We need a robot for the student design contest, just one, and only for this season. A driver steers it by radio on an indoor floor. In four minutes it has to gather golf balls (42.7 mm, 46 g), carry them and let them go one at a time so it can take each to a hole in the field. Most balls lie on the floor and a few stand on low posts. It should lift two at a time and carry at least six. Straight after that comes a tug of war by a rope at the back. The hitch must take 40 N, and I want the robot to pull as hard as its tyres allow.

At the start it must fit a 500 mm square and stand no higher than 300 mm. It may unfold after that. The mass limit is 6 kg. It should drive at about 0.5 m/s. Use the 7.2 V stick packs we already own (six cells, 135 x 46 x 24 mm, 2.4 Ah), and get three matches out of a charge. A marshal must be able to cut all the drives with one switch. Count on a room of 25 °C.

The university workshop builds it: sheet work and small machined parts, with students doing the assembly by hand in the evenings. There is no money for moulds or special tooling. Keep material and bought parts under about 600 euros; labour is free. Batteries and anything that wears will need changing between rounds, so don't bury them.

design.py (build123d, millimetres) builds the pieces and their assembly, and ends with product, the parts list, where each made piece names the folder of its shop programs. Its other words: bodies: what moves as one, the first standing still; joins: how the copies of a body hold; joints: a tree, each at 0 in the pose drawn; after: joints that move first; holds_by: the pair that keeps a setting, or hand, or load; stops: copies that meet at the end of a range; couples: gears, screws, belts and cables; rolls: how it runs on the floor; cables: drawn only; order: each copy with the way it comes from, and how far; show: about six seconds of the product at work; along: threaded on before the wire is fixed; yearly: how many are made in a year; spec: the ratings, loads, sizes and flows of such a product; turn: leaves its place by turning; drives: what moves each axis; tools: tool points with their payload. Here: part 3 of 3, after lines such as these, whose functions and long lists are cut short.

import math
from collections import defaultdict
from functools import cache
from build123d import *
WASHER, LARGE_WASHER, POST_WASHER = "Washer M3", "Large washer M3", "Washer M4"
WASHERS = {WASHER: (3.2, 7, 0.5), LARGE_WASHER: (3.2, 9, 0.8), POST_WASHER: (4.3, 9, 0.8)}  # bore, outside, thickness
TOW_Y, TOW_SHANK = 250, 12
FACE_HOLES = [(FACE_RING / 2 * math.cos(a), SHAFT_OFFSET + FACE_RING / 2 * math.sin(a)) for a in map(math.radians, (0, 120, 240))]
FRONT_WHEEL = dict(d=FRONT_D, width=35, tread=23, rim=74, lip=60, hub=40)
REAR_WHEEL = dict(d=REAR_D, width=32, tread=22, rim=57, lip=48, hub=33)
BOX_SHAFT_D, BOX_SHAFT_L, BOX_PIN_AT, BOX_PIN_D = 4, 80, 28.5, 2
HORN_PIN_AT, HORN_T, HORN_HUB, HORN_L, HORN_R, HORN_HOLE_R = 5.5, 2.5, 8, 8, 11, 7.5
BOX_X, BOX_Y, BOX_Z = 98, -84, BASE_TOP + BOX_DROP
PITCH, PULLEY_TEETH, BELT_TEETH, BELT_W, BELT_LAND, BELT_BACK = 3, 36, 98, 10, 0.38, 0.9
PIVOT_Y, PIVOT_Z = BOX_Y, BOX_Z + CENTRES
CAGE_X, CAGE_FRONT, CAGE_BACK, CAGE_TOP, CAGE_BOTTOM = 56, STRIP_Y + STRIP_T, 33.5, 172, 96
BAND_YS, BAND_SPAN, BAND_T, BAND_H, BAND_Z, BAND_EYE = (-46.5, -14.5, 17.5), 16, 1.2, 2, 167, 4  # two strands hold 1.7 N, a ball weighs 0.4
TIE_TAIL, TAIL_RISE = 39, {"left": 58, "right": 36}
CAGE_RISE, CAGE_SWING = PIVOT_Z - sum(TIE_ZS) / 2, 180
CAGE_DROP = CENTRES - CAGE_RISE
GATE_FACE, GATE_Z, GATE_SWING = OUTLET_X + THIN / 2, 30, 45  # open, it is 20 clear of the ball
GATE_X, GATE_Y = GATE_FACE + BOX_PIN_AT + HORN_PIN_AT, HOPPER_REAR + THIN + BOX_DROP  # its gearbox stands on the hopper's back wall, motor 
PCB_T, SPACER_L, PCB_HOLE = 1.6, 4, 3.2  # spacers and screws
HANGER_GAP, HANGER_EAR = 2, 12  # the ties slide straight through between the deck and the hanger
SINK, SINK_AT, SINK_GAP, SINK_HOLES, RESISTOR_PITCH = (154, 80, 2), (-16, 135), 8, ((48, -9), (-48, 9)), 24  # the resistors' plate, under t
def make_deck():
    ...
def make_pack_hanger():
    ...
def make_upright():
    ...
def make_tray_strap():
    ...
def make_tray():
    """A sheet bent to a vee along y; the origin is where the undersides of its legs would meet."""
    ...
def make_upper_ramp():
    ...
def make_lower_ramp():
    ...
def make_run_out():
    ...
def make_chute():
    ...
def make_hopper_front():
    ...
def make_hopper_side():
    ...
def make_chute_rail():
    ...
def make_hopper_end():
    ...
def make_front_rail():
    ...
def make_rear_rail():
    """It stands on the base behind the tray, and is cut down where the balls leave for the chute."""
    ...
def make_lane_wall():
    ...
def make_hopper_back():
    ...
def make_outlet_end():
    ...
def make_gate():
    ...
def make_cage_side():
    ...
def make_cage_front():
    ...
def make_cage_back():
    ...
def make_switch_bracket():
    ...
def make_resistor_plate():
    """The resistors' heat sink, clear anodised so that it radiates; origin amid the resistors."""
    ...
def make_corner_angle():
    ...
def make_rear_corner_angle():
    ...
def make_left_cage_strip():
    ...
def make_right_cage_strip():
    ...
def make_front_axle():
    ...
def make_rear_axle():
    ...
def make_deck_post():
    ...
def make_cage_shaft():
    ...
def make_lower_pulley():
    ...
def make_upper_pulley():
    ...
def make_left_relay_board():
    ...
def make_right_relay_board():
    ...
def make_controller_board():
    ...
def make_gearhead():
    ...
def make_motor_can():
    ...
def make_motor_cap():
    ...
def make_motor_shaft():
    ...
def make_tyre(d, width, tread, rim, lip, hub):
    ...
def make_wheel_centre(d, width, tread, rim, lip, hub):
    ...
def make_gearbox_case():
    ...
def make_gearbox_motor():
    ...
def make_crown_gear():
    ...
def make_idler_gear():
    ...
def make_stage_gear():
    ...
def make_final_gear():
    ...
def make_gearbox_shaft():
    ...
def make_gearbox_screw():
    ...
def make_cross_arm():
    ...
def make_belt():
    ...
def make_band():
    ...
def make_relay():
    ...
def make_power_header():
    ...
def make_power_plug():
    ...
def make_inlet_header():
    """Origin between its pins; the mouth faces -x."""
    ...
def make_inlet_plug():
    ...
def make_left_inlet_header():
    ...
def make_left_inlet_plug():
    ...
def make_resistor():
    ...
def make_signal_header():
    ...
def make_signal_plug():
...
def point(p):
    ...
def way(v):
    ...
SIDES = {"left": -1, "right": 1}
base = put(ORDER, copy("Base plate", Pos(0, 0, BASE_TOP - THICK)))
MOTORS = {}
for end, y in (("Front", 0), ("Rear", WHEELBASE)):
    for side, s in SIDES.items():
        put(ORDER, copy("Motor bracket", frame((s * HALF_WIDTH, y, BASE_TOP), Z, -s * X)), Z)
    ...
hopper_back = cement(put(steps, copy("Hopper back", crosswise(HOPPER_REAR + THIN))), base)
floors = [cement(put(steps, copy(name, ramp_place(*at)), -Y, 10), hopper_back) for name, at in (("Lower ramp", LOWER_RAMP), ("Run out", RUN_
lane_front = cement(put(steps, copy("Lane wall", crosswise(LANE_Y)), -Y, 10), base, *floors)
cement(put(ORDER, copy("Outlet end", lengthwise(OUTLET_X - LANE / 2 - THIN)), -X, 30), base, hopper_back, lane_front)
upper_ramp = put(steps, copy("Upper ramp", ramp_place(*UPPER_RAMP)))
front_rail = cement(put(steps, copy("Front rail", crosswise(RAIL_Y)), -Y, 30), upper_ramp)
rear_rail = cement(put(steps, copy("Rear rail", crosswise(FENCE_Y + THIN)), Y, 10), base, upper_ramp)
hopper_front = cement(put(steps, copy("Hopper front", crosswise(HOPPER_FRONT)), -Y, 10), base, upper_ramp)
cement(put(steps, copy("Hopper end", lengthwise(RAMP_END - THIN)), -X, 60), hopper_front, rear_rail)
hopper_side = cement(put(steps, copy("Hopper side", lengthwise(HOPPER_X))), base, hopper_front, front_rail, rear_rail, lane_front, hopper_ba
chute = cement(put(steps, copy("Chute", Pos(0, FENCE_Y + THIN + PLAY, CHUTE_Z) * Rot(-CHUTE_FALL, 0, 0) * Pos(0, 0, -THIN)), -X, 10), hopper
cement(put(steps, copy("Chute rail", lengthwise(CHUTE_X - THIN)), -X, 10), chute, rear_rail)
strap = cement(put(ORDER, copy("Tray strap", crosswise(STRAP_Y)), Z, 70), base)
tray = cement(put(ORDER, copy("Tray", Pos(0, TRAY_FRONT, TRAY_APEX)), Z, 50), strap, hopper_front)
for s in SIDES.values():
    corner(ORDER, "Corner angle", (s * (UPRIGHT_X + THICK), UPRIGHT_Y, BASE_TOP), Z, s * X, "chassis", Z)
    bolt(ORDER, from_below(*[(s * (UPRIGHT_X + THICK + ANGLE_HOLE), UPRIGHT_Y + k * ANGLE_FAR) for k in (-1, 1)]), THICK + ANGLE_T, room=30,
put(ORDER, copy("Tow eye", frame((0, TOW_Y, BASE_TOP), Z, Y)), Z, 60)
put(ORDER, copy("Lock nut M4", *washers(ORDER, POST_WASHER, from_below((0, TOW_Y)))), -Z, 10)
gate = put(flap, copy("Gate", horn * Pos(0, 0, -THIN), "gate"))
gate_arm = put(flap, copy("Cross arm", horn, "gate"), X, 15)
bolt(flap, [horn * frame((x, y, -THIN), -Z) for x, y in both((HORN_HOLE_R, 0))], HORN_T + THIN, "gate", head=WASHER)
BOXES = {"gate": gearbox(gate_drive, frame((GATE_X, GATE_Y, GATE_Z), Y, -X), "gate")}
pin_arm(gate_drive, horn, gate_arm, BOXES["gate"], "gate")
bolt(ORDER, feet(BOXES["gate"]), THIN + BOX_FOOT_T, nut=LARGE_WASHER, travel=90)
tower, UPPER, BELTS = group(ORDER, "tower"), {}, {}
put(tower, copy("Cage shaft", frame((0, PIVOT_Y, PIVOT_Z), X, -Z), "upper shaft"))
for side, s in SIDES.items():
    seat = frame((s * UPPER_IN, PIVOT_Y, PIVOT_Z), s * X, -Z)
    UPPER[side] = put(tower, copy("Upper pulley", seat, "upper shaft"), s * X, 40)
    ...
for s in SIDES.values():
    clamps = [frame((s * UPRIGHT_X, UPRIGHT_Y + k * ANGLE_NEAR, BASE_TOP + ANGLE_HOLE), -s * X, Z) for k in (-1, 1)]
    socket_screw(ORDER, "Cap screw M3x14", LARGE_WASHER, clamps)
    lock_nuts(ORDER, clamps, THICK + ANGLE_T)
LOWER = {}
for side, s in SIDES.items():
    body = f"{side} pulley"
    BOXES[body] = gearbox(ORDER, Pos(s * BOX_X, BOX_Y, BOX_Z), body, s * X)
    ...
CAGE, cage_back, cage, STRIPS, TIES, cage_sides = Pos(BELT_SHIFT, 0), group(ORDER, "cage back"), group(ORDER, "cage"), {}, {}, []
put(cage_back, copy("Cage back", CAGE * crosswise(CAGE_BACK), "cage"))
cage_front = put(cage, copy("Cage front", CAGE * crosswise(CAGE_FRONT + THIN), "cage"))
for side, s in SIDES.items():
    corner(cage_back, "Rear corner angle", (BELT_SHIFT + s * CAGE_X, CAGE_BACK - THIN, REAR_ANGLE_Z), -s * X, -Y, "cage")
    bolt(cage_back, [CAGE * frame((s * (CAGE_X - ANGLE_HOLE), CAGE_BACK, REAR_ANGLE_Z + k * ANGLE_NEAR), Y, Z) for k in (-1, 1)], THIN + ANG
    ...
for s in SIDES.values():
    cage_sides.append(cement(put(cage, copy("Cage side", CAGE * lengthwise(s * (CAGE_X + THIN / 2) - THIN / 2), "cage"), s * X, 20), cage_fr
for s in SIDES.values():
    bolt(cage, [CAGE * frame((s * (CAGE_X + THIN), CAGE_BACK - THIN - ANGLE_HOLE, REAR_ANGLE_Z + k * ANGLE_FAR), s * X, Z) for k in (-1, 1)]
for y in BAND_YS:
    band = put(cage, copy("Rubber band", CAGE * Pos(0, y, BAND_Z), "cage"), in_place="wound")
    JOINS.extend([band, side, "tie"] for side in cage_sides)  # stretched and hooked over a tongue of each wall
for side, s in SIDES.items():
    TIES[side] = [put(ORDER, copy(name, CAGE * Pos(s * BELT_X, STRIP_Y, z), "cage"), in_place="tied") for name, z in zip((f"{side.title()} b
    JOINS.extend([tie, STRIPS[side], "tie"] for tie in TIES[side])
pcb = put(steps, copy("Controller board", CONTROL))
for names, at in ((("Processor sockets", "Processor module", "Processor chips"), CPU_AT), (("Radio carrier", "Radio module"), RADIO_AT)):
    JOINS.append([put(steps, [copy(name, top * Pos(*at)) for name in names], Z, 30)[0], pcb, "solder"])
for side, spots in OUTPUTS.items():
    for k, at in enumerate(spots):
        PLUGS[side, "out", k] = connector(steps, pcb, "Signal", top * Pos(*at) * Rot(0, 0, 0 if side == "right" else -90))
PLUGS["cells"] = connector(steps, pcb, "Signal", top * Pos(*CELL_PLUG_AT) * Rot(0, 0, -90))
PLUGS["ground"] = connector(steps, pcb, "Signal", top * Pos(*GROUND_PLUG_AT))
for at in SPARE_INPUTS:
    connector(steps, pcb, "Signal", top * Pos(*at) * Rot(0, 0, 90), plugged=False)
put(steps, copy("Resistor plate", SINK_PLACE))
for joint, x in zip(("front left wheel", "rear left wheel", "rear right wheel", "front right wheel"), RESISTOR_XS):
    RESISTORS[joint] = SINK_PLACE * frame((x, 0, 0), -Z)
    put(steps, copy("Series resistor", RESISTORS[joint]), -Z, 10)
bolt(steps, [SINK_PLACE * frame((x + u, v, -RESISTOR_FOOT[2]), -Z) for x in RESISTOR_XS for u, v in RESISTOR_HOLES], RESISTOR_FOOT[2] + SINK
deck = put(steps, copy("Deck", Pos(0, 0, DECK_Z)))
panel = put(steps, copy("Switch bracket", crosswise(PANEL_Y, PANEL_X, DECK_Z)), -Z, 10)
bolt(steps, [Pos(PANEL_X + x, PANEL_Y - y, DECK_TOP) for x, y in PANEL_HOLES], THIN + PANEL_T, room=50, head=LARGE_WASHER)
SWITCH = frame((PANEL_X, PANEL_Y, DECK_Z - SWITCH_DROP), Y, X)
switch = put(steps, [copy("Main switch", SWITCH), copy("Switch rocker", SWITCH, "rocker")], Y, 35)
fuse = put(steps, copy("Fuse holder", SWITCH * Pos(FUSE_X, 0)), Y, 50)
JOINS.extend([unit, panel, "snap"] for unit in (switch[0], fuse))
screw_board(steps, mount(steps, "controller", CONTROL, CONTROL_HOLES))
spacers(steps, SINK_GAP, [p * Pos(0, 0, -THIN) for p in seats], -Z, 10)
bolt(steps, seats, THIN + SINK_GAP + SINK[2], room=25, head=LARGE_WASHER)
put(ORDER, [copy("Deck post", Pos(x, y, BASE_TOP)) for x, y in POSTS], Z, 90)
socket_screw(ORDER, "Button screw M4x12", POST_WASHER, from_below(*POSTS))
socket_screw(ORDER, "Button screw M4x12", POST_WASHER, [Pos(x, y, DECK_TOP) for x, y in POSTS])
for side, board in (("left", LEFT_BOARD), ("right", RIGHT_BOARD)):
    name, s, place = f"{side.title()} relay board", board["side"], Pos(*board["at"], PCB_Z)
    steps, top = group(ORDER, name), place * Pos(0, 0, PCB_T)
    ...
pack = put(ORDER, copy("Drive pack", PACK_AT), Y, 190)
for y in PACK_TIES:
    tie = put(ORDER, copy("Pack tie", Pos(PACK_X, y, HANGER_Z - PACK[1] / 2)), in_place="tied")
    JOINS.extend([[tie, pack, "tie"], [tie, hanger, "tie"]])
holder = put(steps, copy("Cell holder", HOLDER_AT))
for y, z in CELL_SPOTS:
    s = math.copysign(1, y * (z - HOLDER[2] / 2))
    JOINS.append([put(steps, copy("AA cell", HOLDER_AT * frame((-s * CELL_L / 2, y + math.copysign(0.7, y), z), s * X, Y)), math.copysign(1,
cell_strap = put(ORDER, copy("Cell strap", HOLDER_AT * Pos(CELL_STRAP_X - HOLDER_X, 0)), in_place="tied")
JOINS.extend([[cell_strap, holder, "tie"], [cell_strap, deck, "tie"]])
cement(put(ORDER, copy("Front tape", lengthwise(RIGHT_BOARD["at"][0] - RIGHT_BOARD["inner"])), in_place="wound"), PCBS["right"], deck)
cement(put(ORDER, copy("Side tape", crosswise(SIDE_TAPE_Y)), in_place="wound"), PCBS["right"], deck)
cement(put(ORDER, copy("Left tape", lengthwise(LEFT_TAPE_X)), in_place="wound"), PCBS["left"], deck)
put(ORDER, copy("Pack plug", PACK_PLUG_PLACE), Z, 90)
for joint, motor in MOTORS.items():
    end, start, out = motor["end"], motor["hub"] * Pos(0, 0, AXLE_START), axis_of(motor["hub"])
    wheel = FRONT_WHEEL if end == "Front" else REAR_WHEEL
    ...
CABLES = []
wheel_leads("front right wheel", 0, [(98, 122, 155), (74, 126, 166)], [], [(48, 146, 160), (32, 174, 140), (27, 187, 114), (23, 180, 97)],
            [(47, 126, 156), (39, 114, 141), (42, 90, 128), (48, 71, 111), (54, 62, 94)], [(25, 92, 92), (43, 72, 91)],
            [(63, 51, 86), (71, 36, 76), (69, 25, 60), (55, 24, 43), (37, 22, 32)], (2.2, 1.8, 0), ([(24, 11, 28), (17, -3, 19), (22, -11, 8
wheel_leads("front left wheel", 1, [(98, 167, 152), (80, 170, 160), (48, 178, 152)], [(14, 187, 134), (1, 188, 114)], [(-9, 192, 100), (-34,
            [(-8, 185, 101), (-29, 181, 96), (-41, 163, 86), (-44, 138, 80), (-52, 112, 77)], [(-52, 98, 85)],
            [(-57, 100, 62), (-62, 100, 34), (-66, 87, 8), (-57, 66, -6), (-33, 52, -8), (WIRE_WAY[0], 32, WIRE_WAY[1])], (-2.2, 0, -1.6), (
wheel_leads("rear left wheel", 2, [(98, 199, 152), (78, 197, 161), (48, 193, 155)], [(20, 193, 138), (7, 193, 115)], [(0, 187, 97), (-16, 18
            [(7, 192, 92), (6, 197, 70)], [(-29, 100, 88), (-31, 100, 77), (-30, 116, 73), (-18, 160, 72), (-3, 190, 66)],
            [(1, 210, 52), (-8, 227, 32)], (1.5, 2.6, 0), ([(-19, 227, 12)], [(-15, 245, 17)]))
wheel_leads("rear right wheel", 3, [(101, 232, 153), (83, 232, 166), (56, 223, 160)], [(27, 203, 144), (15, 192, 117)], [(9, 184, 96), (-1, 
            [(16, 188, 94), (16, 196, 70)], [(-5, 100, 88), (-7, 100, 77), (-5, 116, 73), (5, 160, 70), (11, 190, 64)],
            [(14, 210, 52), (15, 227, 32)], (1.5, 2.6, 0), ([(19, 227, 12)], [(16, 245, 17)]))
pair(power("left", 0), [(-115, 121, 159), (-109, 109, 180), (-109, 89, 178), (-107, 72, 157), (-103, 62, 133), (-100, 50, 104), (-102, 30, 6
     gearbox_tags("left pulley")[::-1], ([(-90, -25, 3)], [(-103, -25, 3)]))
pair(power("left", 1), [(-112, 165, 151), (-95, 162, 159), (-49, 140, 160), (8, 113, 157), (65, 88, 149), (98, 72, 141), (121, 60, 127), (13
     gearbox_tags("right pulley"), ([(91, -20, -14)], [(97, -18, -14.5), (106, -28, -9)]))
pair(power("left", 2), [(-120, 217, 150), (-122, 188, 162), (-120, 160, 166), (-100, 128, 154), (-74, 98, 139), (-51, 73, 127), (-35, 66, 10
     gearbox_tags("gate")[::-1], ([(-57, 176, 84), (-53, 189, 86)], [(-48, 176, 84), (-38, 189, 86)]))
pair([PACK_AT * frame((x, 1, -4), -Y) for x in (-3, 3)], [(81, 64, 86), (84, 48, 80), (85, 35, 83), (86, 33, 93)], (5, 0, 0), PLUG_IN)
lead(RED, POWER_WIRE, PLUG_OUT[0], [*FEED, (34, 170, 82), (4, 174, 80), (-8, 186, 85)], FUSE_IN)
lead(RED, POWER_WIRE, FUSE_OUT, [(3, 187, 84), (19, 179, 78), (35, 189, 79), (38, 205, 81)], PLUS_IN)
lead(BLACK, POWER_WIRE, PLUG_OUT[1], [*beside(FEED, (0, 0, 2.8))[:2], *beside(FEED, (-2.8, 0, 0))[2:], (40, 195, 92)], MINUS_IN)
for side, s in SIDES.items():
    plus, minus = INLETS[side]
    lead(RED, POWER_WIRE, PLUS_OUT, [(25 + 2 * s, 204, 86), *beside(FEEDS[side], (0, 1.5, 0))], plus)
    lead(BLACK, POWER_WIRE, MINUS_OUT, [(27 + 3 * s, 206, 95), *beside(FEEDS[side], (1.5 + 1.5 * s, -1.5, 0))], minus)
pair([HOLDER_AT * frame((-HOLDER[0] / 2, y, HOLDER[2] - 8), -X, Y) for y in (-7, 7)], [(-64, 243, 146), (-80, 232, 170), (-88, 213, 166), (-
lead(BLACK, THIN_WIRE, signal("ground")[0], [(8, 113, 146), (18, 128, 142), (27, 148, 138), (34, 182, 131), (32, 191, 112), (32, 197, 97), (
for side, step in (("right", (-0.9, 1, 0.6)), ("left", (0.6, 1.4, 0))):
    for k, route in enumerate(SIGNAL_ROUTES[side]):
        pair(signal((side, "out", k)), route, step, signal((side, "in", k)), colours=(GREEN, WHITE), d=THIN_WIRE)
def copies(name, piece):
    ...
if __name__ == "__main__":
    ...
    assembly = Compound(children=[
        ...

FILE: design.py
        *copies("Front motor cap", make_motor_cap()),  # Front motor cap
        *copies("Front motor shaft", make_motor_shaft()),  # Front motor shaft
        *copies("Rear gearhead", make_gearhead()),  # Rear gearhead
        *copies("Rear motor can", make_motor_can()),  # Rear motor can
        *copies("Rear motor cap", make_motor_cap()),  # Rear motor cap
        *copies("Rear motor shaft", make_motor_shaft()),  # Rear motor shaft
        *copies("Front axle", make_front_axle()),  # Front axle
        *copies("Rear axle", make_rear_axle()),  # Rear axle
        *copies("Front wheel centre", make_wheel_centre(**FRONT_WHEEL)),  # Front wheel centre
        *copies("Front tyre", make_tyre(**FRONT_WHEEL)),  # Front tyre
        *copies("Rear wheel centre", make_wheel_centre(**REAR_WHEEL)),  # Rear wheel centre
        *copies("Rear tyre", make_tyre(**REAR_WHEEL)),  # Rear tyre
        *copies("Hopper front", make_hopper_front()),  # Hopper front
        *copies("Hopper back", make_hopper_back()),  # Hopper back
        *copies("Hopper side", make_hopper_side()),  # Hopper side
        *copies("Lane wall", make_lane_wall()),  # Lane wall
        *copies("Front rail", make_front_rail()),  # Front rail
        *copies("Rear rail", make_rear_rail()),  # Rear rail
        *copies("Chute rail", make_chute_rail()),  # Chute rail
        *copies("Hopper end", make_hopper_end()),  # Hopper end
        *copies("Upper ramp", make_upper_ramp()),  # Upper ramp
        *copies("Chute", make_chute()),  # Chute
        *copies("Lower ramp", make_lower_ramp()),  # Lower ramp
        *copies("Run out", make_run_out()),  # Run out
        *copies("Outlet end", make_outlet_end()),  # Outlet end
        *copies("Gate", make_gate()),  # Gate
        *copies("Tray", make_tray()),  # Tray
        *copies("Tray strap", make_tray_strap()),  # Tray strap
        *copies("Upright", make_upright()),  # Upright
        *copies("Bush", make_bush()),  # Bush
        *copies("Cage front", make_cage_front()),  # Cage front
        *copies("Cage back", make_cage_back()),  # Cage back
        *copies("Cage side", make_cage_side()),  # Cage side
        *copies("Left cage strip", make_left_cage_strip()),  # Left cage strip
        *copies("Right cage strip", make_right_cage_strip()),  # Right cage strip
        *copies("Left belt tie", make_belt_tie(TAIL_RISE["left"])),  # Left belt tie
        *copies("Right belt tie", make_belt_tie(180 - TAIL_RISE["right"])),  # Right belt tie
        *copies("Trimmed belt tie", make_belt_tie()),  # Trimmed belt tie
        *copies("Corner angle", make_corner_angle()),  # Corner angle
        *copies("Rear corner angle", make_rear_corner_angle()),  # Rear corner angle
        *copies("Rubber band", make_band()),  # Rubber band
        *copies("Cage shaft", make_cage_shaft()),  # Cage shaft
        *copies("Upper pulley", make_upper_pulley()),  # Upper pulley
        *copies("Lower pulley", make_lower_pulley()),  # Lower pulley
        *copies("Belt", make_belt()),  # Belt
        *copies("Gearbox case", make_gearbox_case()),  # Gearbox case
        *copies("Gearbox motor", make_gearbox_motor()),  # Gearbox motor
        *copies("Gearbox crown gear", make_crown_gear()),  # Gearbox crown gear
        *copies("Gearbox idler gear", make_idler_gear()),  # Gearbox idler gear
        *copies("Gearbox stage gear", make_stage_gear()),  # Gearbox stage gear
        *copies("Gearbox final gear", make_final_gear()),  # Gearbox final gear
        *copies("Gearbox shaft", make_gearbox_shaft()),  # Gearbox shaft
        *copies("Gearbox screw", make_gearbox_screw()),  # Gearbox screw
        *copies("Cross arm", make_cross_arm()),  # Cross arm
        *copies("Deck post", make_deck_post()),  # Deck post
        *copies("Deck", make_deck()),  # Deck
        *copies("Switch bracket", make_switch_bracket()),  # Switch bracket
        *copies("Resistor plate", make_resistor_plate()),  # Resistor plate
        *copies("Series resistor", make_resistor()),  # Series resistor
        *copies("Fuse holder", make_fuse_holder()),  # Fuse holder
        *copies("Main switch", make_switch_housing()),  # Main switch
        *copies("Switch rocker", make_switch_rocker()),  # Switch rocker
        *copies("Left relay board", make_left_relay_board()),  # Left relay board
        *copies("Right relay board", make_right_relay_board()),  # Right relay board
        *copies("Controller board", make_controller_board()),  # Controller board
        *copies("Relay", make_relay()),  # Relay
        *copies("Power header", make_power_header()),  # Power header
        *copies("Power plug", make_power_plug()),  # Power plug
        *copies("Inlet header", make_inlet_header()),  # Inlet header
        *copies("Inlet plug", make_inlet_plug()),  # Inlet plug
        *copies("Left inlet header", make_left_inlet_header()),  # Left inlet header
        *copies("Left inlet plug", make_left_inlet_plug()),  # Left inlet plug
        *copies("Signal header", make_signal_header()),  # Signal header
        *copies("Signal plug", make_signal_plug()),  # Signal plug
        *copies("Angled signal header", make_signal_header()),  # Angled signal header
        *copies("Angled signal plug", make_signal_plug()),  # Angled signal plug
        *copies("Processor sockets", make_cpu_sockets()),  # Processor sockets
        *copies("Processor module", make_cpu_module()),  # Processor module
        *copies("Processor chips", make_cpu_chips()),  # Processor chips
        *copies("Radio carrier", make_radio_carrier()),  # Radio carrier
        *copies("Radio module", make_radio_module()),  # Radio module
        *copies("Drive pack", make_pack()),  # Drive pack
        *copies("Pack hanger", make_pack_hanger()),  # Pack hanger
        *copies("Pack tie", make_pack_tie()),  # Pack tie
        *copies("Pack plug", make_pack_plug()),  # Pack plug
        *copies("Cell holder", make_cell_holder()),  # Cell holder
        *copies("AA cell", make_cell()),  # AA cell
        *copies("Cell strap", make_cell_strap()),  # Cell strap
        *copies("Front tape", make_front_tape()),  # Front tape
        *copies("Side tape", make_side_tape()),  # Side tape
        *copies("Left tape", make_left_tape()),  # Left tape
        *copies("Tow eye", make_tow_eye()),  # Tow eye
        *copies("Screw M3x6", make_pan_screw(6)),  # Screw M3x6
        *copies("Screw M3x10", make_pan_screw(10)),  # Screw M3x10
        *copies("Screw M3x12", make_pan_screw(12)),  # Screw M3x12
        *copies("Screw M3x14", make_pan_screw(14)),  # Screw M3x14
        *copies("Screw M3x16", make_pan_screw(16)),  # Screw M3x16
        *copies("Screw M3x20", make_pan_screw(20)),  # Screw M3x20
        *copies("Screw M3x30", make_pan_screw(30)),  # Screw M3x30
        *copies("Button screw M4x12", make_button_screw()),  # Button screw M4x12
        *copies("Set screw M4x10", make_set_screw()),  # Set screw M4x10
        *copies("Countersunk screw M3x12", make_countersunk_screw()),  # Countersunk screw M3x12
        *copies("Cap screw M3x14", make_cap_screw(14)),  # Cap screw M3x14
        *copies("Lock nut M3", make_lock_nut(3)),  # Lock nut M3
        *copies("Lock nut M4", make_lock_nut(4)),  # Lock nut M4
        *copies("Nut M3", make_jam_nut()),  # Nut M3
        *copies("Nut M12", make_wheel_nut()),  # Nut M12

        *copies(WASHER, make_ring(*WASHERS[WASHER])),  # Washer M3
        *copies(LARGE_WASHER, make_ring(*WASHERS[LARGE_WASHER])),  # Large washer M3
        *copies(POST_WASHER, make_ring(*WASHERS[POST_WASHER])),  # Washer M4
        *copies(f"Spacer {HANGER_GAP}", make_ring(3.2, 6, HANGER_GAP)),  # Spacer 2
        *copies(f"Spacer {SPACER_L}", make_ring(3.2, 6, SPACER_L)),  # Spacer 4
        *copies(f"Spacer {SINK_GAP}", make_ring(3.2, 6, SINK_GAP)),  # Spacer 8
        *copies("Cross pin", make_spring_pin(BOX_PIN_D, HORN_HUB)),  # Cross pin
    ])


def made(name, material, finish):
    return {name: {"folder": name.lower().replace(" ", "_"), "material": material, "finish": finish}}


def bought(name, material, finish, grams, **more):
    return {"bought": name, "material": material, "finish": finish, "grams": grams, **more}


def tapped(d, pitch, start, end, male=False):
    return {"male": male, "d": d, "pitch": pitch, "from": list(start), "to": list(end)}


def drive_unit(end, ratio, wheel, tyre_grams, centre_grams):
    motor = f"gear motor 37 mm with 540 motor, {ratio}:1, 7.2 V, {round(16000 / ratio)} rpm (Tamiya 540K type)"
    castor = f"solid castor wheel {wheel['d']} x {wheel['width']}, bore 12, rubber on polypropylene"
    return {f"{end} gearhead": bought(motor, "zinc", "#8f969b paint", 105, threads=[tapped(3, 0.5, (u, v, 0), (u, v, -5)) for u, v in FACE_HOLES]),
            f"{end} motor can": bought(motor, "steel", "nickel", 150),
            f"{end} motor cap": bought(motor, "pa66", "black plastic", 8),
            f"{end} motor shaft": bought(motor, "steel", "steel", 7),
            f"{end} wheel centre": bought(castor, "PP", "black plastic", centre_grams),
            f"{end} tyre": bought(castor, "rubber", "black rubber", tyre_grams)}


KIT = "six-speed gearbox kit 505.9:1 with 260 motor, 3 V, 20 rpm, slip clutch 0.22 N m (Tamiya 72005)"
SWITCH_NAME = "rectangular rocker switch 31 x 25, cut-out 28.5 x 22, 2-pole, 16 A"
XT60 = "connector pair AMASS XT60PW, right-angle header, 2-pole, 30 A"
XT30 = "connector pair AMASS XT30UPB, upright header, 2-pole, 15 A"
VH, KK = "connector pair JST VH 3.96, 2-pole, 10 A", "connector pair Molex KK 2.54, 2-pole, 3 A"
KK_ANGLED = "connector pair Molex KK 2.54, right-angle header, 2-pole, 3 A"
CPU, RADIO = "microcontroller module H8/Tiny 5 V, 42 x 30, on two 26-pin sockets", "radio module XBee 2.4 GHz on a regulated 5 V carrier"
ALUMINIUM, TAN, IVORY = "aluminium 6061-T6", "#b5803c plastic", "#e6e2d2 plastic"
PIECES = {}
for name in ("Base plate", "Hopper front", "Hopper back", "Hopper side", "Hopper end", "Lane wall", "Front rail", "Rear rail", "Chute rail", "Upper ramp", "Chute", "Lower ramp", "Run out",
             "Outlet end", "Gate", "Tray strap", "Upright", "Cage front", "Cage back", "Cage side", "Pack hanger"):
    PIECES |= made(name, "acrylic", "clear")
for name in ("Deck", "Tray"):
    PIECES |= made(name, "acrylic", "#1f7fd8 clear plastic")
for name in ("Motor bracket", "Corner angle", "Rear corner angle"):
    PIECES |= made(name, "aluminium 6063-T6", "aluminium")
for name in ("Front axle", "Rear axle", "Deck post", "Cage shaft", "Upper pulley", "Lower pulley"):
    PIECES |= made(name, ALUMINIUM, "aluminium")
for name in ("Switch bracket", "Resistor plate", "Left cage strip", "Right cage strip"):
    PIECES |= made(name, "aluminium 5052-H32", "aluminium")
for name in ("Left relay board", "Right relay board", "Controller board"):
    PIECES |= made(name, "FR4", TAN)

product = {
    "name": "Golf-ball collecting contest robot",
    "yearly": 1,
    "pieces": {
        **PIECES,
        **drive_unit("Front", 150, FRONT_WHEEL, 290, 55),
        **drive_unit("Rear", 100, REAR_WHEEL, 85, 30),
        "Gearbox case": bought(KIT, "ABS", "#2a2b2e plastic", 20),
        "Gearbox motor": bought(KIT, "steel", "zinc steel", 28),
        "Gearbox crown gear": bought(KIT, "acetal", IVORY, 1),
        "Gearbox idler gear": bought(KIT, "acetal", "#2450c8 plastic", 2),
        "Gearbox stage gear": bought(KIT, "acetal", "#2450c8 plastic", 1),
        "Gearbox final gear": bought(KIT, "acetal", "#e8541c plastic", 1),
        "Gearbox shaft": bought(KIT, "steel", "steel", 8),
        "Gearbox screw": bought(KIT, "steel", "zinc steel", 0.7),
        "Cross arm": bought("cross arm for a 4 mm shaft, from the Tamiya 72005 kit", "pa66", "black plastic", 1),
        "Belt": bought(f"timing belt round-tooth 3 mm, 10 wide, endless, {PITCH * BELT_TEETH} long, {BELT_TEETH} teeth", "rubber", "black rubber", 6, flexible=True, inside="#7a4526 rubber"),
        "Bush": bought("flanged plain bush 6 x 8 x 6, flange 12, plastic", "filled pa6 with solid lubricant", "natural white nylon", 0.3),
        "Rubber band": bought("rubber band, 45 flat length, 2 x 1.2", "rubber", "#d9a066 rubber", 0.2, flexible=True),
        "Main switch": bought(SWITCH_NAME, "pa66", "black plastic", 10.9),
        "Switch rocker": bought(SWITCH_NAME, "pa66", "red plastic", 3.6),
        "Fuse holder": bought("snap-in panel fuse holder for 6.3 x 32, cut-out 15.9 square, with a 15 A slow-blow fuse", "pa66", "black plastic", 12),
        "Relay": bought("power relay Finder 40.61, one changeover 16 A, coil 6 V DC (works from 4.4 to 9 V)", "PBT", "black plastic", 18),
        "Power header": bought(VH, "pa66", IVORY, 0.6),
        "Power plug": bought(VH, "pa66", IVORY, 0.9),
        "Inlet header": bought(XT60, "pa66", "black plastic", 4),
        "Inlet plug": bought(XT60, "pa66", "black plastic", 3.3),
        "Left inlet header": bought(XT30, "pa66", "black plastic", 1),
        "Left inlet plug": bought(XT30, "pa66", "black plastic", 0.9),
        "Series resistor": bought("wirewound resistor 1 ohm 25 W in an aluminium case, 125 W for 5 s", ALUMINIUM, "aluminium", 12),
        "Signal header": bought(KK, "pa66", IVORY, 0.2),
        "Signal plug": bought(KK, "pa66", IVORY, 0.3),
        "Angled signal header": bought(KK_ANGLED, "pa66", IVORY, 0.2),
        "Angled signal plug": bought(KK_ANGLED, "pa66", IVORY, 0.3),
        "Processor sockets": bought(CPU, "PBT", "black plastic", 4),
        "Processor module": bought(CPU, "FR4", "#2f8a5a plastic", 5),
        "Processor chips": bought(CPU, "epoxy", "black plastic", 1),
        "Radio carrier": bought(RADIO, "FR4", "#c01e22 plastic", 5),
        "Radio module": bought(RADIO, "FR4", "#1d3270 plastic", 3),
        "Drive pack": bought("NiMH stick battery pack 7.2 V 2400 mAh, six sub-C cells, with leads", "steel", "#222326 plastic", 320),
        "Pack tie": bought("releasable cable tie 4.8 x 200, nylon, 220 N", "pa66", "black plastic", 1.3, flexible=True),
        **{f"{kind} belt tie": bought("miniature cable tie 1.8 x 71, nylon, 36 N", "pa66", "black plastic", 0.1, flexible=True) for kind in ("Left", "Right", "Trimmed")},
        "Pack plug": bought("battery plug pair, Tamiya type, 2-pole, 15 A, on the pack's cable", "pa66", "natural white nylon", 5),
        "Cell holder": bought("battery holder 4 x AA, two by two, with leads, 6 V", "ABS", "black plastic", 12),
        "Cell strap": bought("thin hook-and-loop strap, back to back, 20 x 0.8, cut to 160", "pa66", "black plastic", 2, flexible=True),
        "AA cell": {"bought": "CELL AA"},
        **{name: bought("adhesive packing tape, tan, cut from the roll", "paper", "#c9a071 plastic", 0.5, flexible=True) for name in ("Front tape", "Side tape", "Left tape")},
        "Tow eye": bought("eye bolt M4 x 12, ring 11 inside, steel, zinc-plated", "steel", "zinc steel", 8, threads=[tapped(4, 0.7, (0, 0, -TOW_SHANK), (0, 0, 0), True)]),
        **{f"Screw {size}": {"bought": f"ISO7045 {size}"} for size in ("M3x6", "M3x10", "M3x12", "M3x14", "M3x16", "M3x20", "M3x30")},
        "Button screw M4x12": {"bought": "ISO7380 M4x12"},
        "Cap screw M3x14": {"bought": "ISO4762 M3x14"},
        "Countersunk screw M3x12": {"bought": "ISO10642 M3x12", "finish": "zinc steel"},
        "Set screw M4x10": {"bought": "ISO4026 M4x10"},
        **{f"Lock nut {size}": {"bought": f"ISO10511 {size}"} for size in ("M3", "M4")},
        **{f"Nut {size}": {"bought": f"ISO4032 {size}"} for size in ("M3", "M12")},
        **{f"Washer {size}": {"bought": f"ISO7089 {size}"} for size in ("M3", "M4")},
        LARGE_WASHER: bought("large or penny washer ISO7093 M3, 9 x 0.8, zinc steel", "mild steel", "zinc steel", 0.35),
        **{f"Spacer {n}": bought(f"round spacer M3 x {n}, bore 3.2, outside 6, nylon", "pa6", "natural white nylon", round(0.023 * n, 2)) for n in (HANGER_GAP, SPACER_L, SINK_GAP)},
        "Cross pin": bought("slotted spring pin ISO 8752 2 x 8, heavy duty, 2.82 kN", "spring steel", "oiled spring steel", 0.12, flexible=True),
    },
    "bodies": dict(BODIES),
    "joins": JOINS,
    "joints": [
        *[{"name": joint, "type": "hinge", "on": "chassis", "moves": joint, "at": point(motor["face"].position), "axis": [1, 0, 0]} for joint, motor in MOTORS.items()],
        {"name": "upper shaft", "type": "hinge", "on": "chassis", "moves": "upper shaft", "at": point((0, PIVOT_Y, PIVOT_Z)), "axis": [1, 0, 0]},
        *[{"name": f"{side} pulley", "type": "hinge", "on": "chassis", "moves": f"{side} pulley", "at": point((s * BOX_X, BOX_Y, BOX_Z)), "axis": [1, 0, 0]} for side, s in SIDES.items()],
        # The ties carry the cage along the belts: it slides up their rear run, turns over the upper pulleys at the top of the slide, and slides down their front run.
        {"name": "cage", "type": "turn-slide", "on": "chassis", "moves": "cage", "at": point((0, PIVOT_Y, PIVOT_Z - CAGE_RISE)), "axis": way(-Z), "about": [1, 0, 0],
         "range": {"slide": [-CAGE_RISE, CAGE_DROP], "turn": [0, CAGE_SWING]}, "after": {"cage.slide": -CAGE_RISE, "cage.turn": CAGE_SWING}, "holds_by": [TIES["left"][0], BELTS["left"]]},
        {"name": "gate", "type": "hinge", "on": "chassis", "moves": "gate", "at": point((GATE_X, GATE_Y, GATE_Z)), "axis": [-1, 0, 0], "range": [0, GATE_SWING]},
        {"name": "main switch", "type": "hinge", "on": "chassis", "moves": "rocker", "at": point((SWITCH * Pos(0, 0, 1.1)).position), "axis": way(axis_of(SWITCH, Y)), "range": [0, 16], "holds_by": switch},
    ],
    # There are no limit switches: the gearboxes' clutches slip at these stops, and when the cage is run on until it lands on the floor or, behind, on the tray.
    "stops": [{"joint": "gate", "at": at, "between": [gate, hopper_back]} for at in (0, GATE_SWING)],
    "couples": [{"follows": "upper shaft", "drive": "cage.turn", "ratio": 1, "between": [UPPER["left"], TIES["left"][0]], "belt": BELTS["left"]},
                *[{"follows": f"{side} pulley", "drive": "upper shaft", "between": [LOWER[side], UPPER[side]], "belt": BELTS[side]} for side in SIDES]],
    "rolls": {"along": [0, -1, 0], "wheels": [[joint, motor["tyre"]] for joint, motor in MOTORS.items()]},
    "drives": [
        *[{"joint": joint, "by": motor["by"], **(dict(rated=1.0, peak=2.5, speed=520) if motor["end"] == "Front" else dict(rated=0.7, peak=1.7, speed=780))} for joint, motor in MOTORS.items()],
        # The two cage gearboxes share the load through their 1:1 belts, which lose 5%; the upper shaft keeps them in step.
        # The turn asks most of them. They drive the slide too, as the same belts' straight run: 16 N together at 36 mm a second, for 2.5 N of cage and two balls.
        *[{"joint": "cage.turn", "by": BOXES[f"{side} pulley"]["by"], "rated": 0.14, "peak": 0.21, "speed": 120} for side in SIDES],
        {"joint": "gate", "by": BOXES["gate"]["by"], "rated": 0.15, "peak": 0.22, "speed": 120},
    ],
    "tools": [{"on": cage_sides[0], "at": point((0, (CAGE_FRONT + CAGE_BACK) / 2, BAND_Z - 21)), "payload_kg": 0.092}],
    # Rails: 7.2 V from the stick pack, through its plug, a 15 A slow-blow fuse and the two-pole main switch, which is the stop and closes with all relays released.
    #   Each wheel motor (0.21 ohm, 4.3 mN m an ampere, gears 70%) has a 1 ohm resistor in series, which sets its peak torque, and a 3 A resettable fuse at its plug: it takes 2.3 A slipping, 5.6 A stalled, 5.4 A braking.
    #   The left pair starts at 10.5 A on 16 A relays; all four start at 19 A for a tenth of a second, through the 30 A inlet.
    #   The rail then dips to 5.7 V, or 4.8 V from a spent pack; the coils pull in at 4.4 V, and the converter works from 3.8 V.
    #   3.3 V, 3 A from a step-down converter behind the XT30 inlet and a 3 A fuse on the left relay board, for the small motors.
    #   6 V from four AA cells, through a 0.5 A resettable fuse and a slide switch on the controller; 5 V and 0.15 A after its regulator.
    # Each channel is two changeover relays; released, they close the motor's loop and brake it, as they do before each reversal. A 1.25 square mm pair runs to each motor from its own VH plug:
    #   right board (7.2 V) 1: front right wheel, 2: front left and rear left wheel, 3: rear right wheel; left board (3.3 V) 1: left cage gearbox, 2: right cage gearbox, 3: gate.
    # Green and white pairs carry forward and reverse from the controller to each channel. The radio is the only input in use; there are no encoders or mechanical brakes.
    "cables": CABLES,
    "order": ORDER,
    "show": [{"move": {"main switch": 16}, "seconds": 0.2}, {"move": {"roll": 150, "cage.slide": -CAGE_RISE}, "seconds": 0.6},
             {"move": {"cage.turn": CAGE_SWING}, "seconds": 1.1}, {"move": {"cage.slide": CAGE_DROP}, "seconds": 1.1},  # down onto the ball
             {"move": {"cage.slide": -CAGE_RISE}, "seconds": 1.1}, {"move": {"cage.turn": 0}, "seconds": 1.1},  # the ball falls into the tray
             {"move": {"roll": 0, "cage.slide": 0}, "seconds": 0.6}, {"move": {"gate": GATE_SWING}, "seconds": 0.4}, {"move": {"gate": 0}, "seconds": 0.4}],
    # The tow eye takes the tug of war: all that the tyres can pull.
    "spec": {"grams": 4500, "volts": 7.2, "loads": [{"on": "Tow eye-1", "newtons": 40, "way": [0, 1, 0]}]},
}
